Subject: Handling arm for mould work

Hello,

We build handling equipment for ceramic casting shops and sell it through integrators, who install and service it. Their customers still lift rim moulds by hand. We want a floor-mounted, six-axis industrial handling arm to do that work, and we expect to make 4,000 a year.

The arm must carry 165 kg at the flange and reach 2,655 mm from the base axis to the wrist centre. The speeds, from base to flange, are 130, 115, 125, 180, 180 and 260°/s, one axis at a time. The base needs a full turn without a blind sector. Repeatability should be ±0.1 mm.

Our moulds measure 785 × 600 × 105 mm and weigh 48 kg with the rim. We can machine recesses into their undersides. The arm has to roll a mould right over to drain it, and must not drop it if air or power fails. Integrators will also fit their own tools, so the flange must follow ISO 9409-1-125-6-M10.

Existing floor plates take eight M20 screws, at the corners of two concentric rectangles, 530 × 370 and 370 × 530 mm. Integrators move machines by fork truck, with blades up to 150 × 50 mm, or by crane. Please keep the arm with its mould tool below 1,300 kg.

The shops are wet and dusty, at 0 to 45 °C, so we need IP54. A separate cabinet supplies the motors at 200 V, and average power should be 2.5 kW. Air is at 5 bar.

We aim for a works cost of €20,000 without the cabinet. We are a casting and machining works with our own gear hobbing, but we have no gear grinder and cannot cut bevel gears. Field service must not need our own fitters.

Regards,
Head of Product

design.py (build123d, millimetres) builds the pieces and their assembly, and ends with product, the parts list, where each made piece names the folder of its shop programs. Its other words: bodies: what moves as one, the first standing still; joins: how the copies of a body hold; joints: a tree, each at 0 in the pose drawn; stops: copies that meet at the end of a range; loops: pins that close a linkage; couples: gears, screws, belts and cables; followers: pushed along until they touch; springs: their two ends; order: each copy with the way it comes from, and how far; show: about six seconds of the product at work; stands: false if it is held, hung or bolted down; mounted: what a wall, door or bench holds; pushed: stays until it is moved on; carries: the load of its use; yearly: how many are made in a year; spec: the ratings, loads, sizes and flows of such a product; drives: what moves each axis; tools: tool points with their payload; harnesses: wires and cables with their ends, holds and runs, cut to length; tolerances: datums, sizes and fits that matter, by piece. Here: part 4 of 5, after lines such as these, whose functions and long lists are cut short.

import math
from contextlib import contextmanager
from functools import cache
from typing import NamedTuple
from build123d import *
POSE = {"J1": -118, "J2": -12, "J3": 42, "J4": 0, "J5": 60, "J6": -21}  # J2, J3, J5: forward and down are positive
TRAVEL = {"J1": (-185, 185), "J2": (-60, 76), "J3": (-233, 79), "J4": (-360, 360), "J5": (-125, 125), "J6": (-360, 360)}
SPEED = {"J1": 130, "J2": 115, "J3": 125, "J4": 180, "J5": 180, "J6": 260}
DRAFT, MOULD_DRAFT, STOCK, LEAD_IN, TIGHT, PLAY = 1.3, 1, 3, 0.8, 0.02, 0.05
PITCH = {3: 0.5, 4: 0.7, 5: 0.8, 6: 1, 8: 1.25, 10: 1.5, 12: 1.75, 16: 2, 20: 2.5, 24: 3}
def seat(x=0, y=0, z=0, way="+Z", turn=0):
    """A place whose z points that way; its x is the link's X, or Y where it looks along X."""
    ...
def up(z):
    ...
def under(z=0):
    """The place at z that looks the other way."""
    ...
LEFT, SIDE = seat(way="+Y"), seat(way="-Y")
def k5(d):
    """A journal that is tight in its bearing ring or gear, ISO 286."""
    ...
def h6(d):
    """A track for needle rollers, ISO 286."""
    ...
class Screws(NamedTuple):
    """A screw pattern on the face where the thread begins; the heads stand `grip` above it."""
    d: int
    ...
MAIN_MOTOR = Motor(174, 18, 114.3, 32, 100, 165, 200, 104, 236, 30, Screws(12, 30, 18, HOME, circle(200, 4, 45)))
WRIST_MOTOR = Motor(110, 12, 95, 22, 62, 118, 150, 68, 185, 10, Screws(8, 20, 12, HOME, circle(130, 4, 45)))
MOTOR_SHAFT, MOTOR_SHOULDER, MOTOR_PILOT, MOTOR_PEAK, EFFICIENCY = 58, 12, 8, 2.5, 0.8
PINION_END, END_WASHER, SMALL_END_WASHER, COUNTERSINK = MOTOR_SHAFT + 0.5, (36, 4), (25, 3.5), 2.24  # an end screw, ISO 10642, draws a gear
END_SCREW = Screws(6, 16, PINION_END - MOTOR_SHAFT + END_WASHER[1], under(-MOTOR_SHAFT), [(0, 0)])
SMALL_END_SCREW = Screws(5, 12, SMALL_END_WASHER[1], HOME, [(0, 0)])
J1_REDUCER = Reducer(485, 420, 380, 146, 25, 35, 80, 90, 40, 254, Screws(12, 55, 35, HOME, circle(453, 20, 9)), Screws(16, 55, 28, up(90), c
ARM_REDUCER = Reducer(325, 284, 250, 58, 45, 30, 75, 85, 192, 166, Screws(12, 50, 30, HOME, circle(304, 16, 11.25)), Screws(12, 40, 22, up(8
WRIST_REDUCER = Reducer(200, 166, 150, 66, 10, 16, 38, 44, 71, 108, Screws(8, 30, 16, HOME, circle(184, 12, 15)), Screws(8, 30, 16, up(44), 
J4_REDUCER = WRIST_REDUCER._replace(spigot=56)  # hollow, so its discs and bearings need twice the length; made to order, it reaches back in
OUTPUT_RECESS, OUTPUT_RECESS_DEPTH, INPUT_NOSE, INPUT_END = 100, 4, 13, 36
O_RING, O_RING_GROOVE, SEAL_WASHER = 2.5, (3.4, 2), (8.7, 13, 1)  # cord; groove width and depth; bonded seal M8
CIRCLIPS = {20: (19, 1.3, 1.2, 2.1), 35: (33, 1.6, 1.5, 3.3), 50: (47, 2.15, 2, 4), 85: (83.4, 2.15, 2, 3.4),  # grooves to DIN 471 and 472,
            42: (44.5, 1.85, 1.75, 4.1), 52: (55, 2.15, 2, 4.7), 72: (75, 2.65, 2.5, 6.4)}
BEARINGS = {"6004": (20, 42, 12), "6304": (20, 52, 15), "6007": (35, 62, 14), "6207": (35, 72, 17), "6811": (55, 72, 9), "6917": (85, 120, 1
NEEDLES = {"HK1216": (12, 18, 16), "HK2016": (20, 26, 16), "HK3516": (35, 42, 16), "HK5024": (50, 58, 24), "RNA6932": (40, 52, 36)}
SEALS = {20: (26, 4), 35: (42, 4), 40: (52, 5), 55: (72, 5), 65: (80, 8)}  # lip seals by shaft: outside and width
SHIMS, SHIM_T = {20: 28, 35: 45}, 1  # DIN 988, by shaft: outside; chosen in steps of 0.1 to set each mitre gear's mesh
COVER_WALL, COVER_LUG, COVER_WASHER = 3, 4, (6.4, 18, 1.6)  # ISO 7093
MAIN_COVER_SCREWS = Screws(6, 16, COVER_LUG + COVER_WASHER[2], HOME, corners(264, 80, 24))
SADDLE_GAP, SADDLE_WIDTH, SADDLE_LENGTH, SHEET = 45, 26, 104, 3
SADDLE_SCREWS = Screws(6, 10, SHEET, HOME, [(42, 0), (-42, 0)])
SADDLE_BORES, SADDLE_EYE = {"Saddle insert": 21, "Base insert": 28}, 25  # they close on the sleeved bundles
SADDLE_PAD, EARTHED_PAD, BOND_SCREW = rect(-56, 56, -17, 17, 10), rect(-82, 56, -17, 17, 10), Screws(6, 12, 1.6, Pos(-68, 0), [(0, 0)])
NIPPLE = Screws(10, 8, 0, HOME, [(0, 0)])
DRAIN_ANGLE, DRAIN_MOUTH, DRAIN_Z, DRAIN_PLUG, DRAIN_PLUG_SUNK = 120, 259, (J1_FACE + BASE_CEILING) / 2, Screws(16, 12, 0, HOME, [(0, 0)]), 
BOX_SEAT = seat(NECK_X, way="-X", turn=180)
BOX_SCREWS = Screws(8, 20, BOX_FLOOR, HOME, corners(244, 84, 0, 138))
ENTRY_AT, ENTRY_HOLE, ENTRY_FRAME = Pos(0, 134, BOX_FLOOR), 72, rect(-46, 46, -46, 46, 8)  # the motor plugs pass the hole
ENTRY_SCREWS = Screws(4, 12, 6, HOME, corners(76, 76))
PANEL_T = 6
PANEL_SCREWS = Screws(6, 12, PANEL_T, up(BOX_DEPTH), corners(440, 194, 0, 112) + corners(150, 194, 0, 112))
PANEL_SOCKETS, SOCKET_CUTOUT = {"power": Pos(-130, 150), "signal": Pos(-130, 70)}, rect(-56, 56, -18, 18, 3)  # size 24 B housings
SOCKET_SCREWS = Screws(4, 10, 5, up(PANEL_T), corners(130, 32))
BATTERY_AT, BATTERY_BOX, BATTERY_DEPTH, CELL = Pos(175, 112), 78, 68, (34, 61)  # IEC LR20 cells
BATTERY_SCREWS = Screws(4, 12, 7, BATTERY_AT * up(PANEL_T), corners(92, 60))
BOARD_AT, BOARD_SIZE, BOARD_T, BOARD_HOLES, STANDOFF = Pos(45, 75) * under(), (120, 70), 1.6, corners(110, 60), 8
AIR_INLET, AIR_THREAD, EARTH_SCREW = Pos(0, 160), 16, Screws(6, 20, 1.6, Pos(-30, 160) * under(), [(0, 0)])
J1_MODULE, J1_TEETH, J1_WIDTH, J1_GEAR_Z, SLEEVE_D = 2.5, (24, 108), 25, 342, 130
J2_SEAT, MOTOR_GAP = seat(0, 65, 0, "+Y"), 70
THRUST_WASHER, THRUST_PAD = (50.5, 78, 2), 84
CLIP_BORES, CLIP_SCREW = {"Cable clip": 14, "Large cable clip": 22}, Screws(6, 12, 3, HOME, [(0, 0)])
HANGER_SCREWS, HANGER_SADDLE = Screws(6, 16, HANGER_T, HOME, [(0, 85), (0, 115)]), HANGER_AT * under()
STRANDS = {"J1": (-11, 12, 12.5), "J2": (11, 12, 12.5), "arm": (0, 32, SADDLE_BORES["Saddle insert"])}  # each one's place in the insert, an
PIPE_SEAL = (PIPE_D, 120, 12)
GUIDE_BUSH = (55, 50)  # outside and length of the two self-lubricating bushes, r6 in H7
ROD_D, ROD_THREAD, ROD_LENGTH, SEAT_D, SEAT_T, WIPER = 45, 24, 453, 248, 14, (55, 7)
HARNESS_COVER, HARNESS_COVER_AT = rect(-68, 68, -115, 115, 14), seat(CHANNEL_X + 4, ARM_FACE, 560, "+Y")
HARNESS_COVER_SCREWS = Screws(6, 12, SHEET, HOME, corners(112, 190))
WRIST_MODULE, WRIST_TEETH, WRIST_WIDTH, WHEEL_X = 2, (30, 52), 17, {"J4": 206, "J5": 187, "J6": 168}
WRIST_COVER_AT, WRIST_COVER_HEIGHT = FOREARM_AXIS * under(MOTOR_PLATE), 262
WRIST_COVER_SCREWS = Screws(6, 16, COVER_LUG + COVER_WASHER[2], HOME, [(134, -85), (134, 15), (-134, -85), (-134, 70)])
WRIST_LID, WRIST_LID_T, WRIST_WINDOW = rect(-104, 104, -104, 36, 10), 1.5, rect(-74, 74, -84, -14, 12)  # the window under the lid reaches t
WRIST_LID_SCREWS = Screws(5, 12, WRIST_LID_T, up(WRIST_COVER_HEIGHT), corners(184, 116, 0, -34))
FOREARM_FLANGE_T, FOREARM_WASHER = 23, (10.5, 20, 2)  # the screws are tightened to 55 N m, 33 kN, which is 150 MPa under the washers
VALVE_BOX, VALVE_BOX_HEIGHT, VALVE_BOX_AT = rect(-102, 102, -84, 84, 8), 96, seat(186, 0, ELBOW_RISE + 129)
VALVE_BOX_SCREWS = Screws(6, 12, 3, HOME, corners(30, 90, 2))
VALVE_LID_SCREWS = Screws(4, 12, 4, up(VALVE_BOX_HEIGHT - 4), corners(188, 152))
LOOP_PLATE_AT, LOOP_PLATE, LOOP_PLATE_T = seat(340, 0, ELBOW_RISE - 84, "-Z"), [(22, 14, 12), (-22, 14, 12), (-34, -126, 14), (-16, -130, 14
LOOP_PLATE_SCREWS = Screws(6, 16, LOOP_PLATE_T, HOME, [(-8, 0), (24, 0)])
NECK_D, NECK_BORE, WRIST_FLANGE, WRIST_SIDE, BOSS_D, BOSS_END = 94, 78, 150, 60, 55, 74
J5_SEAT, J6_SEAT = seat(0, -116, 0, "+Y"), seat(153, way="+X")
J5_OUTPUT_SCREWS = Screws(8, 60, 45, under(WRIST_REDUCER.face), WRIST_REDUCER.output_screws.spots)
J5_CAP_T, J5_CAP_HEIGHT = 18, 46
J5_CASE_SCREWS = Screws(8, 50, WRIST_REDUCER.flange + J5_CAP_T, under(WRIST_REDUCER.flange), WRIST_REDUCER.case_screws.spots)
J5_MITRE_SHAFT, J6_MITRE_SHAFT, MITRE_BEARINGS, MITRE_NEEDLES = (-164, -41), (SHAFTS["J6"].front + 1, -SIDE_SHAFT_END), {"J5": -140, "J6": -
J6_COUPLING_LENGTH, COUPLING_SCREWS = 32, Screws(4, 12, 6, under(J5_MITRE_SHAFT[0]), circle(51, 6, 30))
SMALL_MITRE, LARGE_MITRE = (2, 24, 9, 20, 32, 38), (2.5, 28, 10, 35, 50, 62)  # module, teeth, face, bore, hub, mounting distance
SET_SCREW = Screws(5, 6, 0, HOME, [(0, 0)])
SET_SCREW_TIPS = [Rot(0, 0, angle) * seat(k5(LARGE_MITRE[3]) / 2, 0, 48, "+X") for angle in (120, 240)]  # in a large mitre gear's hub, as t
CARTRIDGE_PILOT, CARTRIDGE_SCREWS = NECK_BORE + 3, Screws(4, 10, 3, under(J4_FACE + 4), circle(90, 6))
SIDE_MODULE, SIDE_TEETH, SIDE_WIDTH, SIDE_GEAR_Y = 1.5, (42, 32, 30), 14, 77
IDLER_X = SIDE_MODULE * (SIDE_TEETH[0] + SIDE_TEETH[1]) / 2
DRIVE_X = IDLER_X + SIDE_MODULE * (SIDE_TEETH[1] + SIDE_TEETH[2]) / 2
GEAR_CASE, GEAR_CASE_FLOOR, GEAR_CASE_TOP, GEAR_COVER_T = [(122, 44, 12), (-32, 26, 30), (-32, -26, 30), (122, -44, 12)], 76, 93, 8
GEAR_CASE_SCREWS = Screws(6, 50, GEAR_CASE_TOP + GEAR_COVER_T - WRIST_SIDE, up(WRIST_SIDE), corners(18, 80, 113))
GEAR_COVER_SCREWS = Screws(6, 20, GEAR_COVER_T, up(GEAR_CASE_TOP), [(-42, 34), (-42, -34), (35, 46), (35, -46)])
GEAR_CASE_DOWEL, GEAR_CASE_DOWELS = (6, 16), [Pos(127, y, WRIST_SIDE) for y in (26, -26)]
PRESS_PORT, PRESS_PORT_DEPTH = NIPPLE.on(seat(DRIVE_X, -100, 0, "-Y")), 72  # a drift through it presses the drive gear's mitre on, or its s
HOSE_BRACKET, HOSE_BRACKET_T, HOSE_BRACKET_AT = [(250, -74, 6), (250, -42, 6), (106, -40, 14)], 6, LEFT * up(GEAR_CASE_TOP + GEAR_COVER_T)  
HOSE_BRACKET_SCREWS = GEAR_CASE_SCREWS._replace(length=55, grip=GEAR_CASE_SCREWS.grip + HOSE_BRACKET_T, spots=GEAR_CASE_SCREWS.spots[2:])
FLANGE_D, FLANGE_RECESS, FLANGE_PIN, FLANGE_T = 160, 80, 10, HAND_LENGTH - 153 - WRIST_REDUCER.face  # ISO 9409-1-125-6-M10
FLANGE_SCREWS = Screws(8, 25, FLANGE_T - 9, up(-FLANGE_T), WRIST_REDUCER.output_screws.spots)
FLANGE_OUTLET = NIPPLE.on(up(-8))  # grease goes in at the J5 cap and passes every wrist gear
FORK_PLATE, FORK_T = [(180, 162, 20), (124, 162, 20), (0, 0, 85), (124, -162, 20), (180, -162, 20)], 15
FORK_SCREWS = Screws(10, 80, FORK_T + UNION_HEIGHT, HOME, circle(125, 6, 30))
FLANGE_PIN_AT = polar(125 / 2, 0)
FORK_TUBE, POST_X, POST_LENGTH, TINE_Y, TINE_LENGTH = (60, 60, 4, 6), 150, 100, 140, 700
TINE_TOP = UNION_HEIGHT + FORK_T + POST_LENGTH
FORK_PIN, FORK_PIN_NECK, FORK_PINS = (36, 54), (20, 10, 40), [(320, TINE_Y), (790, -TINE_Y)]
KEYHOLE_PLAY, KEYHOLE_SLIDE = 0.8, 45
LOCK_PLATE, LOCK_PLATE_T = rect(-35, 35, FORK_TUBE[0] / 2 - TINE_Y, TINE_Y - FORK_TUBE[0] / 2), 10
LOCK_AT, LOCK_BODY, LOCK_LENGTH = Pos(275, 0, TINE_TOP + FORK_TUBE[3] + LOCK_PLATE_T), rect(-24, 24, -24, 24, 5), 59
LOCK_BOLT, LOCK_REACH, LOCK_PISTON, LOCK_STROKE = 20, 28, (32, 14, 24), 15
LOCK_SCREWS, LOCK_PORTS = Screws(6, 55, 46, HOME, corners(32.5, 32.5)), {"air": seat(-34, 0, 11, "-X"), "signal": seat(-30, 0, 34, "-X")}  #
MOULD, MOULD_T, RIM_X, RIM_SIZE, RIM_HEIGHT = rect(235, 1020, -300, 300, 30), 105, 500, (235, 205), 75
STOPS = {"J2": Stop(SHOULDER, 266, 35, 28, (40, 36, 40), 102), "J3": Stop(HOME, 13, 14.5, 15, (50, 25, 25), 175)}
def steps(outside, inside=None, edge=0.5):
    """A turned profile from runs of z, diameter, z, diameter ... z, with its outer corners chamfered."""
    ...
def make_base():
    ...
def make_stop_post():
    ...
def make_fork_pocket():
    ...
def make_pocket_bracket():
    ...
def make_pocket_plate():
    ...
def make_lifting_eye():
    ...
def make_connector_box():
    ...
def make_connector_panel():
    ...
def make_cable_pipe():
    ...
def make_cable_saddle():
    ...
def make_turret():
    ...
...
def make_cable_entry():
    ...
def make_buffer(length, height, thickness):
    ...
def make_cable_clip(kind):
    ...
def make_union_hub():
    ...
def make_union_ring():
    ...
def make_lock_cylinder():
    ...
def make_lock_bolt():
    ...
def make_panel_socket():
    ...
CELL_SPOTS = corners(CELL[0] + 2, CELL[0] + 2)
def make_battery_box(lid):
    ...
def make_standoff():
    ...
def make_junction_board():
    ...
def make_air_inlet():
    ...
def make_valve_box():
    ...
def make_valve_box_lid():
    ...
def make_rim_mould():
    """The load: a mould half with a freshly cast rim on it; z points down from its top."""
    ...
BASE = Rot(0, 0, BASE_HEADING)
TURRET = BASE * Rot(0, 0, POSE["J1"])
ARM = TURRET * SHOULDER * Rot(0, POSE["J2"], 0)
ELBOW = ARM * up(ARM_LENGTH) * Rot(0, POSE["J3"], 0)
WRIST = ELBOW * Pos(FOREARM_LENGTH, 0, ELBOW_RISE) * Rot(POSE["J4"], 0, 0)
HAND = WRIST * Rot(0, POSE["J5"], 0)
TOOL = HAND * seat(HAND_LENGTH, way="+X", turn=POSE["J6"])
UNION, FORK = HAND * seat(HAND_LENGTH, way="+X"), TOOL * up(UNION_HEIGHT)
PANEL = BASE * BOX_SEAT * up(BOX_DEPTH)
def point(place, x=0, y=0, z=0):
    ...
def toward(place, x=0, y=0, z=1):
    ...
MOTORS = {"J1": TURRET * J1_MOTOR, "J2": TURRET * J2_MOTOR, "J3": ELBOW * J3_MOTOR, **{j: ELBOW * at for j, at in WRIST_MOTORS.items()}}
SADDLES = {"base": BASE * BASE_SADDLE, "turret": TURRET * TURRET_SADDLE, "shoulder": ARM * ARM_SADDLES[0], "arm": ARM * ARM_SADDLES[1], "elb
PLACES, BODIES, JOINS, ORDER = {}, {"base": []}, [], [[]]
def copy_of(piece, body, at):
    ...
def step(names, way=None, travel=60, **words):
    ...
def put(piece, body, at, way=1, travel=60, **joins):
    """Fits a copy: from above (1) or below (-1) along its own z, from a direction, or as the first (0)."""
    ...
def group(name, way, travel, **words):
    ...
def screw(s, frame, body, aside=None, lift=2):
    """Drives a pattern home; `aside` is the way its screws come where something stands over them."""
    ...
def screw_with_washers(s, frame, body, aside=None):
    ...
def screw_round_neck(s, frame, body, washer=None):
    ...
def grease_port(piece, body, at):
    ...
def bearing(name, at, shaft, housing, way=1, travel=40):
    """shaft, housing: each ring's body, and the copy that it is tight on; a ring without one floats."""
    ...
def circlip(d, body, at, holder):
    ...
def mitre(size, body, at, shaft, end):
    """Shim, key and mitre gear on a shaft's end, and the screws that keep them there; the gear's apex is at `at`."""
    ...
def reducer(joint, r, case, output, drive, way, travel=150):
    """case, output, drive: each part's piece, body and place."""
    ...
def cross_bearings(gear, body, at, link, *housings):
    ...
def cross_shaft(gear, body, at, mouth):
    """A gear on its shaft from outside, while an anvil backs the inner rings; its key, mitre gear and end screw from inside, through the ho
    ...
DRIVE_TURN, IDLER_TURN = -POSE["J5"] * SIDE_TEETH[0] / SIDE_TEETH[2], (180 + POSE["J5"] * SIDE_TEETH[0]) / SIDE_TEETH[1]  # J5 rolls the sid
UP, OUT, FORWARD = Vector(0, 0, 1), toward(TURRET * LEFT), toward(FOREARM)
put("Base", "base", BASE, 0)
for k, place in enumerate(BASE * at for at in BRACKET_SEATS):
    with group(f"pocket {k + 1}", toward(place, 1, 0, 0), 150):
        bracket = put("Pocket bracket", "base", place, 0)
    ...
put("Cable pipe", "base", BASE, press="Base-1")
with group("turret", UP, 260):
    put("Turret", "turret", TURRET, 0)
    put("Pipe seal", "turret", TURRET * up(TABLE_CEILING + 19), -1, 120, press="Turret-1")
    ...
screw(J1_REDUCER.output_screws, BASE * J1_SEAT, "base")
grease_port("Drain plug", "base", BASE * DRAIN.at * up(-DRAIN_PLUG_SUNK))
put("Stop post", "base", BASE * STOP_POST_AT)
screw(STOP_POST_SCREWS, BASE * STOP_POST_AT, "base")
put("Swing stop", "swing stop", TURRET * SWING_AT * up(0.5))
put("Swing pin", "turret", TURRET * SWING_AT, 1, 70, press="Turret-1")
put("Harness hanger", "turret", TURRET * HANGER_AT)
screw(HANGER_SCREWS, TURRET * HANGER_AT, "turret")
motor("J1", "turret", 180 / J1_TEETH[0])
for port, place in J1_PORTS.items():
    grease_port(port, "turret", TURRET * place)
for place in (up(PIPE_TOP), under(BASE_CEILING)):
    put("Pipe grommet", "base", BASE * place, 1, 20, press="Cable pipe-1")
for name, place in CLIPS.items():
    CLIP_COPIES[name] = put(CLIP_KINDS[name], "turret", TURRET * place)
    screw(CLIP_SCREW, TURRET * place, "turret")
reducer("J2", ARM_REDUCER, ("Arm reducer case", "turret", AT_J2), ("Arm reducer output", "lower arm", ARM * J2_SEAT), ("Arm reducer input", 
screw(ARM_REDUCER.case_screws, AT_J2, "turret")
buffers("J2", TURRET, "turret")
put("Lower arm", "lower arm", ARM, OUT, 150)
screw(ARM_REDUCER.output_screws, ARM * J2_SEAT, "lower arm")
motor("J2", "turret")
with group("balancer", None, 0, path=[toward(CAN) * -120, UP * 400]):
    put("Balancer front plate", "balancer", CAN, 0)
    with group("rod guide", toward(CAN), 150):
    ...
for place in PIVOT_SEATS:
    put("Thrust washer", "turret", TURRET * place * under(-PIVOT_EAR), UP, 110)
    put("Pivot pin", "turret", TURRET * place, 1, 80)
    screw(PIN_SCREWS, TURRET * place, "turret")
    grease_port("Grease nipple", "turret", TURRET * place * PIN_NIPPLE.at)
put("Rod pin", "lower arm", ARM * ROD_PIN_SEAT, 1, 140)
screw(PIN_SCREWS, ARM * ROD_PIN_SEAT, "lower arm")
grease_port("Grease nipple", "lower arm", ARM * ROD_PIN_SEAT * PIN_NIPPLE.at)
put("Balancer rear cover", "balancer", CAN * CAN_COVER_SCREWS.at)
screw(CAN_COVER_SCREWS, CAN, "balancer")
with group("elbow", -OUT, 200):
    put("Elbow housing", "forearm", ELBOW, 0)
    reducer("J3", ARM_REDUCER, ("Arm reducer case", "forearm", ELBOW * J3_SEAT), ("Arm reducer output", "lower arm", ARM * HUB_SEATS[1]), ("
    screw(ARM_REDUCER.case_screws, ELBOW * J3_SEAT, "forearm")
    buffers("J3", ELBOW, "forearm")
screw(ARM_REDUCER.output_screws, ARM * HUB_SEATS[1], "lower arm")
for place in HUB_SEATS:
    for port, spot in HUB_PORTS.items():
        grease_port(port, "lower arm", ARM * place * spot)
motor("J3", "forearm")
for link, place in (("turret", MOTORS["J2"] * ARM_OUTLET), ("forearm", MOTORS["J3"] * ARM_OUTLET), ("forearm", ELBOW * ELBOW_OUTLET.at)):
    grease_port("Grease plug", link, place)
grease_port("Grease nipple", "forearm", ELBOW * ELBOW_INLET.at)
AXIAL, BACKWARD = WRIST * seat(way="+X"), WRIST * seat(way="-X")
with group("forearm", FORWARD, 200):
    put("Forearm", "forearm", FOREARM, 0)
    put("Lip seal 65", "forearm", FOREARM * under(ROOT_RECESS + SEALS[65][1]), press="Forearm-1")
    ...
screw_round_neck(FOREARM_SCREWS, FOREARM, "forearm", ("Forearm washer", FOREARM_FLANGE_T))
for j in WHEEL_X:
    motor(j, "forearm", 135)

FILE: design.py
with group("wrist", FORWARD, 80):
    put("Wrist housing", "wrist", WRIST, 0)
    cross_bearings("Cross gear", "J6 cross shaft", WRIST * LEFT, "wrist", "Wrist housing-1")
    put("Tilting body", "hand", HAND, toward(HAND, 1, 0, 0), 260)
    for place in GEAR_CASE_DOWELS:
        put("Gear case dowel", "hand", HAND * LEFT * place * up(-GEAR_CASE_DOWEL[1] / 2), press="Tilting body-1")
    with group("gear case", OUT, 60):
        put("Gear case", "hand", HAND * LEFT, 0)
        bearing("6811", WRIST * LEFT * up(BOSS_END - BEARINGS["6811"][2]), ("wrist", None), ("hand", "Gear case-1"), -1)
        put("Lip seal 55", "hand", HAND * LEFT * up(WRIST_SIDE), -1, press="Gear case-1")
    cross_bearings("Drive gear", "J6 drive gear", AT_DRIVE := HAND * Pos(DRIVE_X, 0, 0) * LEFT * Rot(0, 0, DRIVE_TURN), "hand", "Tilting body-1", "Gear case-1")
    cross_shaft("Cross gear", "J6 cross shaft", WRIST * LEFT, -OUT)
    cross_shaft("Drive gear", "J6 drive gear", AT_DRIVE, toward(HAND, 1, 0, 0))
    grease_port("Grease plug", "hand", HAND * PRESS_PORT.at)
    put("Idler pin", "hand", HAND * LEFT * Pos(IDLER_X, 0, IDLER_PIN_FOOT), press="Gear case-1")
    put("Idler gear", "J6 idler", HAND * LEFT * Pos(IDLER_X, 0) * Rot(0, 0, IDLER_TURN))
    put("Needle bearing HK1216", "J6 idler", HAND * LEFT * Pos(IDLER_X, 0, GEAR_CASE_FLOOR + 0.5), press="Idler gear-1")
    put("Gear cover", "hand", HAND * LEFT * up(GEAR_CASE_TOP))
    put("Hose bracket", "hand", HAND * HOSE_BRACKET_AT)
    screw(HOSE_BRACKET_SCREWS, HAND * LEFT, "hand")
    screw(GEAR_CASE_SCREWS._replace(spots=GEAR_CASE_SCREWS.spots[:2]), HAND * LEFT, "hand")
    screw(GEAR_COVER_SCREWS, HAND * LEFT, "hand")
    with group("cartridge", -FORWARD, 220):
        put("Bearing cartridge", "wrist", AXIAL, 0)
        bearing("6007", AXIAL * up(CARTRIDGE_LAND[1]), ("J5 shaft", "J5 mitre shaft-1"), ("wrist", "Bearing cartridge-1"))
        put("Cartridge spacer", "J5 shaft", AXIAL * up(CARTRIDGE_LAND[0]), -1, 160)
        bearing("6007", AXIAL * up(MITRE_BEARINGS["J5"]), ("J5 shaft", "J5 mitre shaft-1"), ("wrist", "Bearing cartridge-1"), -1, 100)
        put("J5 mitre shaft", "J5 shaft", AXIAL, -1, 200)
        mitre("Large", "J5 shaft", BACKWARD, "J5 mitre shaft-1", AXIAL * up(J5_MITRE_SHAFT[1]))
        put("Needle bearing HK2016", "J5 shaft", AXIAL * up(MITRE_NEEDLES), press="J5 mitre shaft-1")
        with group("J6 mitre shaft", -FORWARD, 220):
            shaft = put("J6 mitre shaft", "J6 shaft", AXIAL, 0)
            bearing("6004", AXIAL * up(MITRE_BEARINGS["J6"]), ("J6 shaft", shaft), ("J5 shaft", "J5 mitre shaft-1"), -1, 50)
            circlip(20, "J6 shaft", AXIAL * under(MITRE_BEARINGS["J6"]), shaft)
            put("J6 coupling", "J6 shaft", AXIAL, -1, glue=shaft)  # retaining compound keeps it on this side
        put("J5 coupling", "J5 shaft", AXIAL, -1, 70)
        screw(COUPLING_SCREWS, AXIAL, "J5 shaft", lift=50)
        put("Circlip 20", "J6 shaft", AXIAL * under(-SMALL_MITRE[5]), -1, snap=shaft)
        mitre("Small", "J6 shaft", BACKWARD, shaft, AXIAL * up(J6_MITRE_SHAFT[1]))
    screw(CARTRIDGE_SCREWS, AXIAL, "wrist", lift=8)
    reducer("J6", WRIST_REDUCER, ("Wrist reducer case", "hand", HAND * J6_SEAT), ("J6 reducer output", "flange", TOOL * up(-FLANGE_T - WRIST_REDUCER.face)),
            ("Wrist reducer input", "J6 input", HAND * J6_SEAT * Rot(0, 0, -DRIVE_TURN)), 1)
    screw(WRIST_REDUCER.case_screws, HAND * J6_SEAT, "hand")
    put("Tool flange", "flange", TOOL)
    screw(FLANGE_SCREWS, TOOL, "flange")
    grease_port("Grease plug", "flange", TOOL * FLANGE_OUTLET.at)
    reducer("J5", WRIST_REDUCER, ("Wrist reducer case", "hand", HAND * J5_SEAT), ("J5 reducer output", "wrist", WRIST * J5_SEAT), ("Wrist reducer input", "J5 input", WRIST * J5_SEAT), -1)
    step([copy_of("Seal washer", "wrist", WRIST * J5_SEAT * at) for at in J5_OUTPUT_SCREWS.places(J5_OUTPUT_SCREWS.grip - SEAL_WASHER[2])], toward(WRIST * SIDE), 20)
    screw(J5_OUTPUT_SCREWS, WRIST * J5_SEAT, "wrist")
    put("J5 cap", "hand", HAND * J5_SEAT * under())
    screw(J5_CASE_SCREWS, HAND * J5_SEAT, "hand")
    grease_port("Grease nipple", "hand", HAND * J5_SEAT * under(-J5_CAP_HEIGHT))
screw_round_neck(WRIST_SCREWS, WRIST, "wrist")  # with an angle nutrunner
put("Loop plate", "forearm", ELBOW * LOOP_PLATE_AT)
screw(LOOP_PLATE_SCREWS, ELBOW * LOOP_PLATE_AT, "forearm")
put("Valve box", "forearm", ELBOW * VALVE_BOX_AT)
screw(VALVE_BOX_SCREWS, ELBOW * VALVE_BOX_AT, "forearm")
put("Valve box lid", "forearm", ELBOW * VALVE_BOX_AT)
screw(VALVE_LID_SCREWS, ELBOW * VALVE_BOX_AT, "forearm")

# Connector box, saddles and covers
put("Connector box", "base", BASE * BOX_SEAT)
screw(BOX_SCREWS, BASE * BOX_SEAT, "base")
put("Cable entry", "base", BASE * BOX_SEAT * ENTRY_AT, 1, 30)
screw(ENTRY_SCREWS, BASE * BOX_SEAT * ENTRY_AT, "base")
INSERTS, BONDED = {}, {"base": "Base-1", "shoulder": "Lower arm-1"}  # turret and elbow are earthed by their motors
for (name, place), link in zip(SADDLES.items(), ("base", "turret", "lower arm", "lower arm", "forearm")):
    INSERTS[name] = put("Base insert" if link == "base" else "Saddle insert", link, place, 1, 20)
    step([copy_of("Cable saddle", link, place)], path=[UP * 90, OUT * 250] if link == "turret" else [toward(place) * 50])
    screw(SADDLE_SCREWS, place, link, toward(place, 0, -1, 0) if link in ("turret", "forearm") else None)
    if name in BONDED:
        put("Earth washer", link, place * BOND_SCREW.at, 1, 20)
        screw(BOND_SCREW, place, link)
UNDER_BALANCER = [UP * -78, OUT * 105, toward(TURRET, 1, 0, 0) * 80, UP * 48, OUT * 400]
with group("strand saddle", None, 0, path=UNDER_BALANCER):
    put("Strand insert", "turret", TURRET * HANGER_SADDLE, 0)
    put("Cable saddle", "turret", TURRET * HANGER_SADDLE)
step([copy_of("Cap screw M6x10", "turret", TURRET * HANGER_SADDLE * at) for at in SADDLE_SCREWS.places(SHEET)], path=[OUT * 12, *UNDER_BALANCER])
with group("panel", toward(PANEL), 120):
    put("Connector panel", "base", PANEL, 0)
    for name, place in PANEL_SOCKETS.items():
        put(f"{name.capitalize()} socket", "base", PANEL * place)
        screw(SOCKET_SCREWS, PANEL * place, "base")
    put("Battery box", "base", PANEL * BATTERY_AT, 1, 90)
    step([copy_of("Cell", "base", PANEL * BATTERY_AT * Pos(x, y, PANEL_T + 3 - CELL[1])) for x, y in CELL_SPOTS], toward(PANEL), 80)
    put("Battery lid", "base", PANEL * BATTERY_AT)
    screw(BATTERY_SCREWS, PANEL, "base")
    step([copy_of("Standoff", "base", PANEL * BOARD_AT * Pos(x, y)) for x, y in BOARD_HOLES], -toward(PANEL))
    put("Junction board", "base", PANEL * BOARD_AT * up(STANDOFF))
    screw(Screws(3, 6, BOARD_T, BOARD_AT * up(STANDOFF), BOARD_HOLES), PANEL, "base")
    put("Air inlet", "base", PANEL * AIR_INLET)
    put("Bulkhead nut", "base", PANEL * AIR_INLET * under())
    put("Earth washer", "base", PANEL * EARTH_SCREW.at)
    screw(EARTH_SCREW, PANEL, "base")
    put("Earth washer", "base", terminal := PANEL * EARTH_SCREW.at * under(-PANEL_T))  # the stud takes the cabinet's earth cable
    put("Earth nut", "base", terminal * up(EARTH_SCREW.grip))
screw(PANEL_SCREWS, BASE * BOX_SEAT, "base")
put("Harness cover", "lower arm", ARM * HARNESS_COVER_AT)
screw(HARNESS_COVER_SCREWS, ARM * HARNESS_COVER_AT, "lower arm")
for j, link in (("J1", "turret"), ("J2", "turret"), ("J3", "forearm")):
    put("Motor cover", link, MOTORS[j], 1, 250)
    screw_with_washers(MAIN_COVER_SCREWS, MOTORS[j], link, -OUT)
put("Wrist motor cover", "forearm", ELBOW * WRIST_COVER_AT, 1, 330)
screw_with_washers(WRIST_COVER_SCREWS, ELBOW * WRIST_COVER_AT, "forearm")
put("Wrist cover lid", "forearm", ELBOW * WRIST_COVER_AT * WRIST_LID_SCREWS.at)
step([copy_of("Lid screw", "forearm", ELBOW * WRIST_COVER_AT * at) for at in WRIST_LID_SCREWS.places(WRIST_LID_T)], -FORWARD)

# Rotary union; mould fork, TIG welded, with its lock and its load
put("Flange pin", "flange", TOOL * Pos(*FLANGE_PIN_AT, -12), press="Tool flange-1")
step([copy_of("Union hub", "flange", TOOL), copy_of("Union ring", "hand", UNION)], toward(TOOL))
put("Flange pin", "flange", FORK * Pos(*FLANGE_PIN_AT, -12), press="Union hub-1")
with group("fork", toward(TOOL), 60):
    put("Fork plate", "flange", FORK, 0)
    for y in (TINE_Y, -TINE_Y):
        post = put("Fork post", "flange", FORK * Pos(POST_X, y, FORK_T), weld="Fork plate-1")
        put("Fork tine", "flange", TOOL * seat(POST_X - 40, y, TINE_TOP + FORK_TUBE[1] / 2, "+X"), toward(TOOL), weld=post)
    for k, (x, y) in enumerate(FORK_PINS, 1):
        put("Fork pin", "flange", TOOL * seat(x, y, TINE_TOP, "-Z"), weld=f"Fork tine-{k}")
    JOINS.append([put("Lock plate", "flange", TOOL * LOCK_AT * up(-LOCK_PLATE_T), weld="Fork tine-1"), "Fork tine-2", "weld"])
    step([copy_of("Lock cylinder", "flange", TOOL * LOCK_AT), copy_of("Lock bolt", "lock bolt", TOOL * LOCK_AT)], toward(TOOL), 80)
    screw(LOCK_SCREWS, TOOL * LOCK_AT, "flange", lift=16)
screw(FORK_SCREWS, TOOL, "flange")
step([copy_of("Rim mould", "flange", TOOL * up(TINE_TOP - MOULD_T))], path=[toward(TOOL, 1, 0, 0) * KEYHOLE_SLIDE, toward(TOOL) * -57], aside={"Lock bolt-1": toward(TOOL) * LOCK_STROKE})
JOINS.extend(["Rim mould-1", f"Fork tine-{k}", "rests"] for k in (1, 2))


def copies(piece, shape):
    return [place * shape for place in PLACES[piece]]


def cap_screws(d, length):
    return copies(f"Cap screw M{d}x{length}", make_screw(d, length))


if __name__ == "__main__":
    assembly = Compound(children=[
        *copies("Base", make_base()),  # Base
        *copies("Cable pipe", make_cable_pipe()),  # Cable pipe
        *copies("Fork pocket", make_fork_pocket()),  # Fork pocket
        *copies("Pocket bracket", make_pocket_bracket()),  # Pocket bracket
        *copies("Pocket plate", make_pocket_plate()),  # Pocket plate
        *copies("Lifting eye", make_lifting_eye()),  # Lifting eye
        *copies("Connector box", make_connector_box()),  # Connector box
        *copies("Connector panel", make_connector_panel()),  # Connector panel
        *copies("Junction board", make_junction_board()),  # Junction board
        *copies("Cable saddle", make_cable_saddle()),  # Cable saddle
        *copies("Turret", make_turret()),  # Turret
        *copies("Stop post", make_stop_post()),  # Stop post
        *copies("Swing stop", make_swing_stop()),  # Swing stop
        *copies("Swing pin", make_swing_pin()),  # Swing pin
        *copies("Centre gear", make_centre_gear()),  # Centre gear
        *copies("J1 pinion", make_j1_pinion()),  # J1 pinion
        *copies("Motor cover", make_motor_cover()),  # Motor cover
        *copies("Balancer can", make_balancer_can()),  # Balancer can
        *copies("Balancer front plate", make_balancer_front_plate()),  # Balancer front plate
        *copies("Balancer rear cover", make_balancer_rear_cover()),  # Balancer rear cover
        *copies("Rod guide", make_rod_guide()),  # Rod guide
        *copies("Balancer rod", make_balancer_rod()),  # Balancer rod
        *copies("Rod eye", make_rod_eye()),  # Rod eye
        *copies("Spring seat", make_spring_seat()),  # Spring seat
        *copies("Outer spring", make_outer_spring()),  # Outer spring
        *copies("Middle spring", make_middle_spring()),  # Middle spring
        *copies("Inner spring", make_inner_spring()),  # Inner spring
        *copies("Core spring", make_core_spring()),  # Core spring
        *copies("Pivot pin", make_pivot_pin()),  # Pivot pin
        *copies("Rod pin", make_rod_pin()),  # Rod pin
        *copies("Lower arm", make_lower_arm()),  # Lower arm
        *copies("Harness cover", make_harness_cover()),  # Harness cover
        *copies("Elbow housing", make_elbow_housing()),  # Elbow housing
        *copies("Wrist motor cover", make_wrist_motor_cover()),  # Wrist motor cover
        *copies("Wrist cover lid", make_wrist_cover_lid()),  # Wrist cover lid
        *copies("Forearm", make_forearm()),  # Forearm
        *copies("Loop plate", make_loop_plate()),  # Loop plate
        *copies("Harness hanger", make_harness_hanger()),  # Harness hanger
        *copies("J4 pinion", make_j4_pinion()),  # J4 pinion
        *copies("J5 pinion", make_j5_pinion()),  # J5 pinion
        *copies("J6 pinion", make_j6_pinion()),  # J6 pinion
        *copies("J4 wheel", make_j4_wheel()),  # J4 wheel
        *copies("J5 wheel", make_j5_wheel()),  # J5 wheel
        *copies("J6 wheel", make_j6_wheel()),  # J6 wheel
        *copies("J4 drive tube", make_j4_drive_tube()),  # J4 drive tube
        *copies("J5 drive tube", make_j5_drive_tube()),  # J5 drive tube
        *copies("J6 drive shaft", make_j6_drive_shaft()),  # J6 drive shaft
        *copies("J5 coupling", make_j5_coupling()),  # J5 coupling
        *copies("J6 coupling", make_j6_coupling()),  # J6 coupling
        *copies("J5 mitre shaft", make_j5_mitre_shaft()),  # J5 mitre shaft
        *copies("J6 mitre shaft", make_j6_mitre_shaft()),  # J6 mitre shaft
        *copies("Wrist housing", make_wrist_housing()),  # Wrist housing
        *copies("Bearing cartridge", make_bearing_cartridge()),  # Bearing cartridge
        *copies("Bearing spacer", make_bearing_spacer()),  # Bearing spacer
        *copies("Cartridge spacer", make_cartridge_spacer()),  # Cartridge spacer
        *copies("J5 input shaft", make_j5_input_shaft()),  # J5 input shaft
        *copies("J6 input shaft", make_j6_input_shaft()),  # J6 input shaft
        *copies("Cross gear", make_cross_gear()),  # Cross gear
        *copies("Idler gear", make_idler_gear()),  # Idler gear
        *copies("Drive gear", make_drive_gear()),  # Drive gear
        *copies("Tilting body", make_tilting_body()),  # Tilting body
        *copies("J5 cap", make_j5_cap()),  # J5 cap
        *copies("Gear case", make_gear_case()),  # Gear case
        *copies("Gear cover", make_gear_cover()),  # Gear cover
        *copies("Hose bracket", make_hose_bracket()),  # Hose bracket
        *copies("Tool flange", make_tool_flange()),  # Tool flange
        *copies("Fork plate", make_fork_plate()),  # Fork plate
        *copies("Fork post", make_fork_post()),  # Fork post
        *copies("Fork tine", make_fork_tine()),  # Fork tine
        *copies("Fork pin", make_fork_pin()),  # Fork pin
        *copies("Lock plate", make_lock_plate()),  # Lock plate
        *copies("Main motor stator", make_stator(MAIN_MOTOR)),  # Main motor stator
        *copies("Main motor rotor", make_rotor(MAIN_MOTOR)),  # Main motor rotor
        *copies("Main motor brake", make_brake(MAIN_MOTOR)),  # Main motor brake
        *copies("Main motor encoder", make_encoder(MAIN_MOTOR)),  # Main motor encoder
        *copies("Wrist motor stator", make_stator(WRIST_MOTOR)),  # Wrist motor stator
        *copies("Wrist motor rotor", make_rotor(WRIST_MOTOR)),  # Wrist motor rotor
        *copies("Wrist motor brake", make_brake(WRIST_MOTOR)),  # Wrist motor brake
        *copies("Wrist motor encoder", make_encoder(WRIST_MOTOR)),  # Wrist motor encoder
        *copies("J1 reducer case", make_reducer_case(J1_REDUCER)),  # J1 reducer case
        *copies("J1 reducer output", make_reducer_output(J1_REDUCER)),  # J1 reducer output
        *copies("J1 reducer input", make_j1_input()),  # J1 reducer input
        *copies("Arm reducer case", make_reducer_case(ARM_REDUCER)),  # Arm reducer case
        *copies("Arm reducer output", make_reducer_output(ARM_REDUCER)),  # Arm reducer output
        *copies("Arm reducer input", make_reducer_input(ARM_REDUCER, MOTOR_GAP - 12, MAIN_MOTOR.shaft, TIGHT)),  # Arm reducer input
        *copies("J4 reducer case", make_reducer_case(J4_REDUCER)),  # J4 reducer case
        *copies("J4 reducer output", make_reducer_output(J4_REDUCER)),  # J4 reducer output
        *copies("J4 reducer input", make_j4_input()),  # J4 reducer input
        *copies("Wrist reducer case", make_reducer_case(WRIST_REDUCER)),  # Wrist reducer case
        *copies("J5 reducer output", make_reducer_output(WRIST_REDUCER, J5_OUTPUT_SCREWS)),  # J5 reducer output
        *copies("J6 reducer output", make_reducer_output(WRIST_REDUCER)),  # J6 reducer output
        *copies("Wrist reducer input", make_reducer_input(WRIST_REDUCER, INPUT_NOSE, 20, -TIGHT / 2)),  # Wrist reducer input
        *copies("Small mitre gear", make_mitre_gear(*SMALL_MITRE)),  # Small mitre gear
        *copies("Large mitre gear", make_mitre_gear(*LARGE_MITRE, SET_SCREW_TIPS)),  # Large mitre gear
        *copies("Bearing 6004 inner ring", make_bearing_ring("6004", True)),  # Bearing 6004 inner ring
        *copies("Bearing 6004 outer ring", make_bearing_ring("6004", False)),  # Bearing 6004 outer ring
        *copies("Bearing 6304 inner ring", make_bearing_ring("6304", True)),  # Bearing 6304 inner ring
        *copies("Bearing 6304 outer ring", make_bearing_ring("6304", False)),  # Bearing 6304 outer ring

        *copies("Bearing 6007 inner ring", make_bearing_ring("6007", True)),  # Bearing 6007 inner ring
        *copies("Bearing 6007 outer ring", make_bearing_ring("6007", False)),  # Bearing 6007 outer ring
        *copies("Bearing 6207 inner ring", make_bearing_ring("6207", True)),  # Bearing 6207 inner ring
        *copies("Bearing 6207 outer ring", make_bearing_ring("6207", False)),  # Bearing 6207 outer ring
        *copies("Bearing 6917 inner ring", make_bearing_ring("6917", True)),  # Bearing 6917 inner ring
        *copies("Bearing 6917 outer ring", make_bearing_ring("6917", False)),  # Bearing 6917 outer ring
        *copies("Bearing 6811 inner ring", make_bearing_ring("6811", True)),  # Bearing 6811 inner ring
        *copies("Bearing 6811 outer ring", make_bearing_ring("6811", False)),  # Bearing 6811 outer ring
        *copies("Bearing 6826 inner ring", make_bearing_ring("6826", True)),  # Bearing 6826 inner ring
        *copies("Bearing 6826 outer ring", make_bearing_ring("6826", False)),  # Bearing 6826 outer ring
        *copies("Needle bearing HK1216", make_needle_bearing("HK1216")),  # Needle bearing HK1216
        *copies("Needle bearing HK2016", make_needle_bearing("HK2016")),  # Needle bearing HK2016
        *copies("Needle bearing HK3516", make_needle_bearing("HK3516")),  # Needle bearing HK3516
        *copies("Needle bearing HK5024", make_needle_bearing("HK5024")),  # Needle bearing HK5024
        *copies("Needle bearing RNA6932", make_needle_bearing("RNA6932")),  # Needle bearing RNA6932
        *copies("Lip seal 20", make_lip_seal(20, *SEALS[20])),  # Lip seal 20
        *copies("Lip seal 35", make_lip_seal(35, *SEALS[35])),  # Lip seal 35
        *copies("Lip seal 40", make_lip_seal(40, *SEALS[40])),  # Lip seal 40
        *copies("Lip seal 55", make_lip_seal(55, *SEALS[55])),  # Lip seal 55
        *copies("Lip seal 65", make_lip_seal(65, *SEALS[65])),  # Lip seal 65
        *copies("Guide bush", flanged(steps((0, GUIDE_BUSH[0] + 2 * TIGHT, GUIDE_BUSH[1]), (0, ROD_D, GUIDE_BUSH[1])))),  # Guide bush
        *copies("Rod wiper", make_lip_seal(ROD_D - 0.1, *WIPER)),  # Rod wiper
        *copies("Thrust washer", make_ring(*THRUST_WASHER)),  # Thrust washer
        *copies("Shim 20", make_ring(20.1, SHIMS[20], SHIM_T)),  # Shim 20
        *copies("Shim 35", make_ring(35.1, SHIMS[35], SHIM_T)),  # Shim 35
        *copies("End washer", make_end_washer(*END_WASHER, END_SCREW)),  # End washer
        *copies("End screw", make_end_screw(END_SCREW)),  # End screw
        *copies("Small end washer", make_end_washer(*SMALL_END_WASHER, SMALL_END_SCREW)),  # Small end washer
        *copies("Small end screw", make_end_screw(SMALL_END_SCREW)),  # Small end screw
        *copies("Set screw", make_grub(SET_SCREW)),  # Set screw
        *copies("Lid screw", make_screw(*WRIST_LID_SCREWS[:2])),  # Lid screw
        *copies("Forearm washer", make_ring(*FOREARM_WASHER)),  # Forearm washer
        *copies("O-ring 416", make_o_ring(J1_REDUCER.body_d)),  # O-ring 416
        *copies("O-ring 280", make_o_ring(ARM_REDUCER.body_d)),  # O-ring 280
        *copies("O-ring 250", make_o_ring(J1_REDUCER.face_seal)),  # O-ring 250
        *copies("O-ring 162", make_o_ring(WRIST_REDUCER.body_d)),  # O-ring 162
        *copies("O-ring 110", make_o_ring(MAIN_MOTOR.pilot)),  # O-ring 110
        *copies("O-ring 91", make_o_ring(WRIST_MOTOR.pilot)),  # O-ring 91
        *copies("Pipe seal", make_ring(PIPE_SEAL[0], PIPE_SEAL[1] + 0.3, PIPE_SEAL[2])),  # Pipe seal
        *copies("Pipe grommet", make_pipe_grommet()),  # Pipe grommet
        *copies("Saddle insert", make_saddle_insert((0, SADDLE_EYE, SADDLE_BORES["Saddle insert"]))),  # Saddle insert
        *copies("Base insert", make_saddle_insert((0, SADDLE_EYE, SADDLE_BORES["Base insert"]))),  # Base insert
        *copies("Strand insert", make_saddle_insert(*STRANDS.values())),  # Strand insert
        *copies("Cable entry", make_cable_entry()),  # Cable entry
        *copies("O-ring 104", make_o_ring(WRIST_REDUCER.face_seal)),  # O-ring 104
        *copies("Seal washer", make_ring(*SEAL_WASHER)),  # Seal washer
        *copies("Circlip 20", make_circlip(20)),  # Circlip 20
        *copies("Circlip 35", make_circlip(35)),  # Circlip 35
        *copies("Circlip 42", make_circlip(42)),  # Circlip 42
        *copies("Circlip 50", make_circlip(50)),  # Circlip 50
        *copies("Circlip 52", make_circlip(52)),  # Circlip 52
        *copies("Circlip 72", make_circlip(72)),  # Circlip 72
        *copies("Circlip 85", make_circlip(85)),  # Circlip 85
        *copies("Grease plug", make_grub(NIPPLE)),  # Grease plug
        *copies("Drain plug", make_grub(DRAIN_PLUG)),  # Drain plug
        *copies("Earth nut", make_nut(EARTH_SCREW.d, 10, 5.2)),  # Earth nut
        *copies("Key 6x6", make_key(20)),  # Key 6x6
        *copies("Key 8x5", make_key(50)),  # Key 8x5
        *copies("Key 10x6", make_key(35)),  # Key 10x6
        *copies("Idler pin", flanged(steps((0, h6(IDLER_PIN[0]), IDLER_PIN[1])))),  # Idler pin
        *copies("Gear case dowel", flanged(steps((0, k5(GEAR_CASE_DOWEL[0]), GEAR_CASE_DOWEL[1])))),  # Gear case dowel
        *copies("Flange pin", make_ring(0, k5(FLANGE_PIN), 24)),  # Flange pin
        *copies("Rod nut", make_nut(ROD_THREAD, 36, 24)),  # Rod nut
        *copies("Grease nipple", make_grease_nipple()),  # Grease nipple
        *copies("J2 buffer", make_buffer(*STOPS["J2"].buffer)),  # J2 buffer
        *copies("J3 buffer", make_buffer(*STOPS["J3"].buffer)),  # J3 buffer
        *copies("Power socket", make_panel_socket()),  # Power socket
        *copies("Signal socket", make_panel_socket()),  # Signal socket
        *copies("Battery box", make_battery_box(False)),  # Battery box
        *copies("Battery lid", make_battery_box(True)),  # Battery lid
        *copies("Cell", make_ring(0, *CELL)),  # Cell
        *copies("Standoff", make_standoff()),  # Standoff
        *copies("Air inlet", make_air_inlet()),  # Air inlet
        *copies("Union hub", make_union_hub()),  # Union hub
        *copies("Union ring", make_union_ring()),  # Union ring
        *copies("Lock cylinder", make_lock_cylinder()),  # Lock cylinder
        *copies("Lock bolt", make_lock_bolt()),  # Lock bolt
        *copies("Cable clip", make_cable_clip("Cable clip")),  # Cable clip
        *copies("Large cable clip", make_cable_clip("Large cable clip")),  # Large cable clip
        *copies("Bulkhead nut", make_nut(AIR_THREAD, 19, 5)),  # Bulkhead nut
        *copies("Cover washer", make_ring(*COVER_WASHER)),  # Cover washer
        *copies("Earth washer", make_ring(6.4, 12, 1.6)),  # Earth washer
        *copies("Valve box", make_valve_box()),  # Valve box
        *copies("Valve box lid", make_valve_box_lid()),  # Valve box lid
        *copies("Rim mould", make_rim_mould()),  # Rim mould
        *cap_screws(3, 6),  # Cap screw M3x6
        *cap_screws(4, 10),  # Cap screw M4x10
        *cap_screws(4, 12),  # Cap screw M4x12
        *cap_screws(6, 10),  # Cap screw M6x10
        *cap_screws(6, 12),  # Cap screw M6x12
        *cap_screws(6, 16),  # Cap screw M6x16
        *cap_screws(6, 20),  # Cap screw M6x20
        *cap_screws(6, 50),  # Cap screw M6x50
        *cap_screws(6, 55),  # Cap screw M6x55
        *cap_screws(8, 20),  # Cap screw M8x20
        *cap_screws(8, 25),  # Cap screw M8x25
        *cap_screws(8, 30),  # Cap screw M8x30
        *cap_screws(8, 40),  # Cap screw M8x40
        *cap_screws(8, 50),  # Cap screw M8x50
        *cap_screws(8, 60),  # Cap screw M8x60
        *cap_screws(10, 40),  # Cap screw M10x40
        *cap_screws(10, 45),  # Cap screw M10x45
        *cap_screws(10, 80),  # Cap screw M10x80
        *cap_screws(12, 30),  # Cap screw M12x30
        *cap_screws(12, 40),  # Cap screw M12x40
        *cap_screws(12, 50),  # Cap screw M12x50
        *cap_screws(12, 55),  # Cap screw M12x55
        *cap_screws(16, 55),  # Cap screw M16x55
        *cap_screws(20, 55),  # Cap screw M20x55
    ])

# ================================================================ the product
YELLOW, GREY, BLACK = "#e3cf2e paint", "#44484b paint", "blackened steel"
IRON, ALLOY, GEAR_STEEL, SHAFT_STEEL, MILD, STRUCTURAL, WROUGHT = "ductile iron", "aluminium A356", "case-hardening steel 16MnCr5", "alloy steel 42CrMo4", "mild steel S235", "structural steel S355", "aluminium 6061-T6"
MADE = {
    "Base": ("cast iron", GREY),
    "Cable pipe": ("steel C45", BLACK),
    "Fork pocket": (STRUCTURAL, GREY),
    "Pocket bracket": (STRUCTURAL, GREY),
    "Pocket plate": (MILD, GREY),
    "Lifting eye": (MILD, GREY),
    "Connector box": ("aluminium A380", GREY),
    "Connector panel": (MILD, GREY),
    "Junction board": ("FR4", "green plastic"),
    "Cable saddle": ("steel DC01", YELLOW),
    "Turret": (IRON, YELLOW),
    "Stop post": (STRUCTURAL, GREY),
    "Swing stop": (STRUCTURAL, BLACK),
    "Swing pin": ("steel C45", BLACK),
    "Centre gear": (GEAR_STEEL, "steel"),
    "J1 pinion": (GEAR_STEEL, "steel"),
    "Motor cover": ("PC-ABS", "#e8dc62 plastic"),
    "Balancer can": (IRON, YELLOW),
    "Balancer front plate": (IRON, YELLOW),
    "Balancer rear cover": (MILD, YELLOW),
    "Rod guide": ("steel C45", BLACK),
    "Balancer rod": (SHAFT_STEEL, "chrome"),
    "Rod eye": (SHAFT_STEEL, BLACK),
    "Spring seat": ("steel C45", BLACK),
    "Outer spring": ("spring steel", BLACK),
    "Middle spring": ("spring steel", BLACK),
    "Inner spring": ("spring steel", BLACK),
    "Core spring": ("spring steel", BLACK),
    "Pivot pin": (GEAR_STEEL, BLACK),
    "Rod pin": (GEAR_STEEL, BLACK),
    "Lower arm": (IRON, YELLOW),
    "Harness cover": ("steel DC01", YELLOW),
    "Elbow housing": (IRON, YELLOW),
    "Wrist motor cover": ("PC-ABS", "#e0d040 plastic"),
    "Wrist cover lid": ("steel DC01", YELLOW),
    "Forearm": (ALLOY, YELLOW),
    "Loop plate": (MILD, YELLOW),
    "Harness hanger": (MILD, YELLOW),
    "J4 pinion": (GEAR_STEEL, "steel"),
    "J5 pinion": (GEAR_STEEL, "steel"),
    "J6 pinion": (GEAR_STEEL, "steel"),
    "J4 wheel": (GEAR_STEEL, "steel"),
    "J5 wheel": (GEAR_STEEL, "steel"),
    "J6 wheel": (GEAR_STEEL, "steel"),
    "J4 drive tube": (SHAFT_STEEL, "steel"),
    "J5 drive tube": (SHAFT_STEEL, "steel"),
    "J6 drive shaft": (SHAFT_STEEL, "steel"),
    "J5 coupling": (SHAFT_STEEL, "steel"),
    "J6 coupling": (SHAFT_STEEL, "steel"),
    "J5 mitre shaft": (SHAFT_STEEL, "steel"),
    "J6 mitre shaft": (SHAFT_STEEL, "steel"),
    "Wrist housing": (IRON, YELLOW),
    "Bearing cartridge": ("steel C45", BLACK),
    "Bearing spacer": ("steel C45", "steel"),
    "Cartridge spacer": ("steel C45", "steel"),
    "J5 input shaft": (SHAFT_STEEL, "steel"),
    "J6 input shaft": (SHAFT_STEEL, "steel"),
    "Cross gear": (GEAR_STEEL, "steel"),
    "Idler gear": (GEAR_STEEL, "steel"),
    "Drive gear": (GEAR_STEEL, "steel"),
    "Tilting body": (IRON, YELLOW),
    "J5 cap": (WROUGHT, YELLOW),
    "Gear case": (WROUGHT, YELLOW),
    "Gear cover": (MILD, YELLOW),
    "Hose bracket": (MILD, GREY),
    "Tool flange": ("steel C45", BLACK),
    "Fork plate": (WROUGHT, "aluminium"),
    "Fork post": (WROUGHT, "aluminium"),
    "Fork tine": (WROUGHT, "aluminium"),
    "Fork pin": (WROUGHT, "aluminium"),
    "Lock plate": (WROUGHT, "aluminium"),
}
MAIN_SERVO = "AC servo motor, 174 flange, 200 V, 5.5 kW, 30 N m, 4000 rpm, with 90 V brake 45 N m and absolute encoder"
WRIST_SERVO = "AC servo motor, 110 flange, 200 V, 2.2 kW, 10 N m, 4000 rpm, with 90 V brake 12 N m and absolute encoder"
J1_UNIT = "hollow cycloidal reducer 485, 40:1, 4400 N m, with angular-contact main bearings and lip seal"
ARM_UNIT = "cycloidal reducer RV-500N, 192:1, 4900 N m, with angular-contact main bearings and lip seal"
J4_UNIT = "hollow cycloidal reducer 200 x 100, bore 50, 71:1, 1000 N m, with angular-contact main bearings, greased and sealed at both ends"
WRIST_UNIT = "cycloidal reducer 200, 71:1, 1000 N m, with angular-contact main bearings and lip seal"
ROTARY_UNION = "rotary union for flange ISO 9409-1-125-6-M10, one air way 10 bar and a slip ring of three ways 24 V 1 A, with conduit elbow"
STOPPER = "pneumatic stopper cylinder, bore 32, stroke 15, bolt 20, extended by its spring, with a 24 V switch for the locked position"
CATALOGUE = {"6811": "6811-2RS", "HK1216": "HK1216-2RS", "HK5024": "HK5024-2RS", "RNA6932": "RNA 69/32"}


def bought(name, finish="steel", material="steel", **words):
    return {"bought": name, "finish": finish, "material": material, **words}


def threads(s, male=False):
    depth = s.length if male else s.thread_depth
    return [{"male": male, "d": s.d, "pitch": PITCH[s.d], "from": point(at), "to": point(at, z=-depth)} for at in s.places()]


def thread(d, pitch, z0, z1, male=False):
    return {"male": male, "d": d, "pitch": pitch, "from": [0, 0, z0], "to": [0, 0, z1]}


PIECES = {
    **{name: {"folder": name.lower().replace(" ", "_"), "material": material, "finish": finish} for name, (material, finish) in MADE.items()},
    **{name: {"bought": "ISO4762 " + name.split()[-1], "finish": BLACK} for name in PLACES if name.startswith("Cap screw")},
    **{name: bought(f"O-ring {name.split()[-1]} x {O_RING} NBR", "black rubber", "rubber NBR") for name in PLACES if name.startswith("O-ring")},
    **{f"Bearing {name} {ring} ring": bought(f"deep groove ball bearing {CATALOGUE.get(name, name)} C3, {d} x {outer} x {width}") for name, (d, outer, width) in BEARINGS.items() for ring in ("inner", "outer")},
    **{f"Needle bearing {name}": bought(f"needle roller bearing {CATALOGUE.get(name, name)}, {d} x {outer} x {width}") for name, (d, outer, width) in NEEDLES.items()},
    "Main motor stator": bought(MAIN_SERVO, "black paint", grams=17500),
    "Main motor rotor": bought(MAIN_SERVO, grams=7000, threads=threads(END_SCREW)),
    "Main motor brake": bought(MAIN_SERVO, "black paint", grams=5000),
    "Main motor encoder": bought(MAIN_SERVO, "#c8261c plastic", "PBT-GF30", grams=500),
    "Wrist motor stator": bought(WRIST_SERVO, "black paint", grams=5200),
    "Wrist motor rotor": bought(WRIST_SERVO, grams=2000, threads=threads(END_SCREW)),
    "Wrist motor brake": bought(WRIST_SERVO, "black paint", grams=1600),
    "Wrist motor encoder": bought(WRIST_SERVO, "#c8261c plastic", "PBT-GF30", grams=200),
    "J1 reducer case": bought(J1_UNIT, GREY, grams=30000),
    "J1 reducer output": bought(J1_UNIT, BLACK, grams=66000, threads=threads(J1_REDUCER.output_screws)),
    "J1 reducer input": bought(J1_UNIT, grams=5500),
    "Arm reducer case": bought(ARM_UNIT, BLACK, grams=15000),
    "Arm reducer output": bought(ARM_UNIT, BLACK, grams=41000, threads=threads(ARM_REDUCER.output_screws)),
    "Arm reducer input": bought(ARM_UNIT, grams=1400),
    "J4 reducer case": bought(J4_UNIT, BLACK, grams=3700),
    "J4 reducer output": bought(J4_UNIT, BLACK, grams=10300, threads=threads(OUTPUT_THREADS)),
    "J4 reducer input": bought(J4_UNIT, grams=1200),
    "Wrist reducer case": bought(WRIST_UNIT, BLACK, grams=2300),
    "J5 reducer output": bought(WRIST_UNIT, BLACK, grams=5200),
    "J6 reducer output": bought(WRIST_UNIT, BLACK, grams=5500, threads=threads(OUTPUT_THREADS)),
    "Wrist reducer input": bought(WRIST_UNIT, grams=1300),
    "Small mitre gear": bought("hardened and ground straight bevel gear, module 2, 24 teeth, bore 20 H7 with keyway 6"),
    "Large mitre gear": bought("hardened and ground straight bevel gear, module 2.5, 28 teeth, bore 35 H7 with keyway 10 and two holes M5",
                              threads=[{**threads(SET_SCREW)[0], "from": point(at, z=(LARGE_MITRE[4] - LARGE_MITRE[3]) / 2), "to": point(at)} for at in SET_SCREW_TIPS]),
    "Set screw": bought("cup point set screw ISO 4029 M5 x 6", BLACK, threads=threads(SET_SCREW, True)),
    "Lid screw": bought("thread-forming screw for plastics 5 x 12", BLACK, threads=[thread(WRIST_LID_SCREWS.d, -1.8, 0, -WRIST_LID_SCREWS.length, True)]),
    "Key 6x6": bought("parallel key DIN 6885 A 6 x 6 x 16"),
    "Key 8x5": bought("parallel key DIN 6885-3 A 8 x 5 x 16"),
    "Key 10x6": bought("parallel key DIN 6885-3 A 10 x 6 x 16"),
    "Idler pin": bought(f"hardened and ground pin {IDLER_PIN[0]} h6 x {IDLER_PIN[1]}, 60 HRC"),
    "Gear case dowel": {"bought": "ISO2338 {}x{}".format(*GEAR_CASE_DOWEL)},
    "End screw": {"bought": f"ISO10642 M{END_SCREW.d}x{END_SCREW.length}", "finish": BLACK},
    "End washer": bought("countersunk shaft end washer GN 184, 36 x 4, for M6", BLACK),
    "Small end screw": {"bought": f"ISO10642 M{SMALL_END_SCREW.d}x{SMALL_END_SCREW.length}", "finish": BLACK},
    "Small end washer": bought("countersunk shaft end washer GN 184, 25 x 3.5, for M5", BLACK),
    "Guide bush": bought("self-lubricating bronze bush with graphite plugs, 45 x 55 x 50", "bronze", "phosphor bronze"),
    "Forearm washer": bought("hardened washer 10.5 x 20 x 2, 300 HV", BLACK),
    "Thrust washer": bought("PTFE-faced thrust washer 50 x 78 x 2", "bronze", "phosphor bronze"),
    "Rod wiper": bought("press-in rod wiper 45 x 55 x 7 NBR", "black rubber", "rubber NBR"),
    **{f"Lip seal {d}": bought(f"radial lip seal {d} x {outside} x {width} NBR", "black rubber", "rubber NBR") for d, (outside, width) in SEALS.items()},
    **{f"Shim {d}": bought(f"shim ring DIN 988 {d} x {outside} x {SHIM_T}") for d, outside in SHIMS.items()},
    "Flange pin": {"bought": f"ISO2338 {FLANGE_PIN}x24"},
    "Rod nut": bought("hexagon lock nut ISO 7042 M24, class 10", threads=[thread(ROD_THREAD, 3, 0, 24)]),
    "Pipe seal": bought("radial lip seal 100 x 120 x 12 NBR", "black rubber", "rubber NBR"),
    "Grease nipple": bought("grease nipple M10", "zinc steel", threads=threads(NIPPLE, True)),
    "Grease plug": bought("hexagon socket plug M10 with sealing coat", "zinc steel", threads=threads(NIPPLE, True)),
    "Drain plug": bought("hexagon socket plug M16 with sealing coat", "zinc steel", threads=threads(DRAIN_PLUG, True)),
    "Seal washer": bought("bonded seal washer M8, 8.7 x 13 x 1", "zinc steel"),
    **{f"Circlip {d}": bought(f"{'internal circlip DIN 472' if groove > d else 'external circlip without lugs, for a DIN 471 groove,'} {d} x {thickness}", BLACK, "spring steel", flexible=True)
       for d, (groove, _, thickness, _) in CIRCLIPS.items() if d != 85},
    "Circlip 85": bought("external circlip, snap ring WR85, 2 x 3.4", BLACK, "spring steel", flexible=True),
    "Pipe grommet": bought("ribbed cable bushing for an 88 mm bore", "black rubber", "TPU"),
    **{name: bought(f"slit rubber clamp insert for a {d} mm bundle", "black rubber", "rubber NBR") for name, d in SADDLE_BORES.items()},
    "Strand insert": bought("slit rubber clamp insert for bundles of 21, 12.5 and 12.5 mm", "black rubber", "rubber NBR"),
    "Cable entry": bought("split cable entry IP65 with flange gasket and gel insert, for a 72 mm hole", "black plastic", "PA6"),
    "Earth nut": {"bought": "ISO4032 M6"},
    **{f"{joint} buffer": bought("polyurethane stop buffer on a steel plate, {} x {} x {}".format(*s.buffer), "black rubber", grams=round(s.buffer[0] * s.buffer[1] * s.buffer[2] / 500)) for joint, s in STOPS.items()},
    "Power socket": bought("heavy-duty modular panel socket 24 B, 400 V, 9 crimp contacts 40 A, 21 of 16 A, earth bar", "grey paint", "aluminium", grams=320),
    "Signal socket": bought("heavy-duty panel socket 24 B, 24 crimp contacts 10 A, coded", "grey paint", "aluminium", grams=300),
    "Battery box": bought("panel battery holder for four D cells, 6 V", "black plastic", "ABS", grams=110),
    "Battery lid": bought("lid with contacts for the battery holder", "black plastic", "ABS"),
    "Cell": bought("alkaline cell LR20, 1.5 V, encoder backup", "#b8873a paint", grams=140),
    "Standoff": bought("hexagon spacer M3 x 8, male and female", "brass", "brass", threads=[thread(3, 0.5, 0, -5, True), thread(3, 0.5, STANDOFF, STANDOFF - 6)]),
    "Air inlet": bought("bulkhead push-in fitting M16 x 1 for 4 mm hose", "nickel", "brass", threads=[thread(AIR_THREAD, 1, PANEL_T, -14, True)]),
    "Bulkhead nut": bought("bulkhead nut M16 x 1", "nickel", "brass", threads=[thread(AIR_THREAD, 1, 0, 5)]),
    "Union hub": bought(ROTARY_UNION, grams=6200),
    "Union ring": bought(ROTARY_UNION, "aluminium", "aluminium", grams=1200),
    "Lock cylinder": bought(STOPPER, "aluminium", "aluminium", grams=330),
    "Lock bolt": bought(STOPPER, "stainless steel", "stainless steel", grams=150),
    **{kind: bought(f"rubber-lined P-clip DIN 3016, {bore} mm", "zinc steel") for kind, bore in CLIP_BORES.items()},
    "Cover washer": bought("large washer ISO 7093 M6", "zinc steel"),
    "Earth washer": bought("toothed contact washer M6, 6.4 x 12", "zinc steel"),
    "Valve box": bought("IP65 valve box with a 3/2 solenoid valve 24 V 2 W, which vents its outlet without current, and terminals", "#d9dee0 paint", "aluminium", grams=1900, threads=threads(VALVE_LID_SCREWS)),
    "Valve box lid": bought("lid with gasket for the valve box", "#d9dee0 paint", "aluminium"),
    "Rim mould": bought("resin mould half with a cast toilet rim", "#ddd6c8 plastic", "resin", grams=48000, prop=True),
}
PIECES["Balancer rod"]["threads"] = [thread(d, PITCH[d], z0, z1, True) for d, z0, z1 in ROD_THREADS]
PIECES["Rod eye"]["threads"] = threads(EYE_THREAD)


def hinge(name, on, moves, at):
    limits = {"range": [end - POSE[name] for end in TRAVEL[name]]} if name in TRAVEL else {}
    return {"name": name, "type": "hinge", "on": on, "moves": moves, "at": point(at), "axis": toward(at), **limits}


def couple(follows, drive, ratio, *between, **words):
    return {"follows": follows, "drive": drive, "ratio": ratio, "between": between, **words}


J1_STAGE, WRIST_STAGE, SIDE_STAGE = J1_TEETH[1] / J1_TEETH[0], WRIST_TEETH[1] / WRIST_TEETH[0], SIDE_TEETH[2] / SIDE_TEETH[0]
GEARING = {"J1": J1_STAGE * J1_REDUCER.ratio, "J2": ARM_REDUCER.ratio, "J3": ARM_REDUCER.ratio,
           "J4": WRIST_STAGE * WRIST_REDUCER.ratio, "J5": WRIST_STAGE * (WRIST_REDUCER.ratio + 1), "J6": WRIST_STAGE * SIDE_STAGE * WRIST_REDUCER.ratio}


def drive(joint, size, m, k, **words):
    rated = round(m.torque * GEARING[joint] * EFFICIENCY, -1)
    return {"joint": joint, "by": [f"{size} motor stator-{k}", f"{size} motor rotor-{k}"], "rated": rated, "peak": MOTOR_PEAK * rated, "speed": SPEED[joint], "brake": True, **words}


# The cabinet holds the amplifiers, the brake outputs and the two-channel stop circuit, which cuts both. Rails at the base's sockets:
#   200 V three-phase from each axis's amplifier, by the power socket and single fine-stranded cores in sleeves, which bear J1's twist:
#     J1 to J3 32 A rms at rated torque (80 A for under a second) in 10 mm2, J4 to J6 11 A (27 A) in 2.5 mm2; the amplifiers trip on overload
#   90 V for each brake, 0.4 A, by two cores in the same sleeve; a brake closes without it
#   5 V, 0.15 A an encoder, and each encoder's data pair, by the signal socket, the junction board and the encoder cables, screened all the way
#   6 V backup from four cells, under 1 mA, by the junction board
#   24 V, 0.1 A from a robot output, by the signal socket and the valve cable; air at 5 bar by the inlet, the hoses and the rotary union to the mould lock
#   24 V, 0.02 A for the lock's switch, and its signal to a robot input, by the valve cable, the valve box's terminals, the tool cable and the union's slip ring
WRIST_BREAKOUT = point(ELBOW, 60, 58, 160)
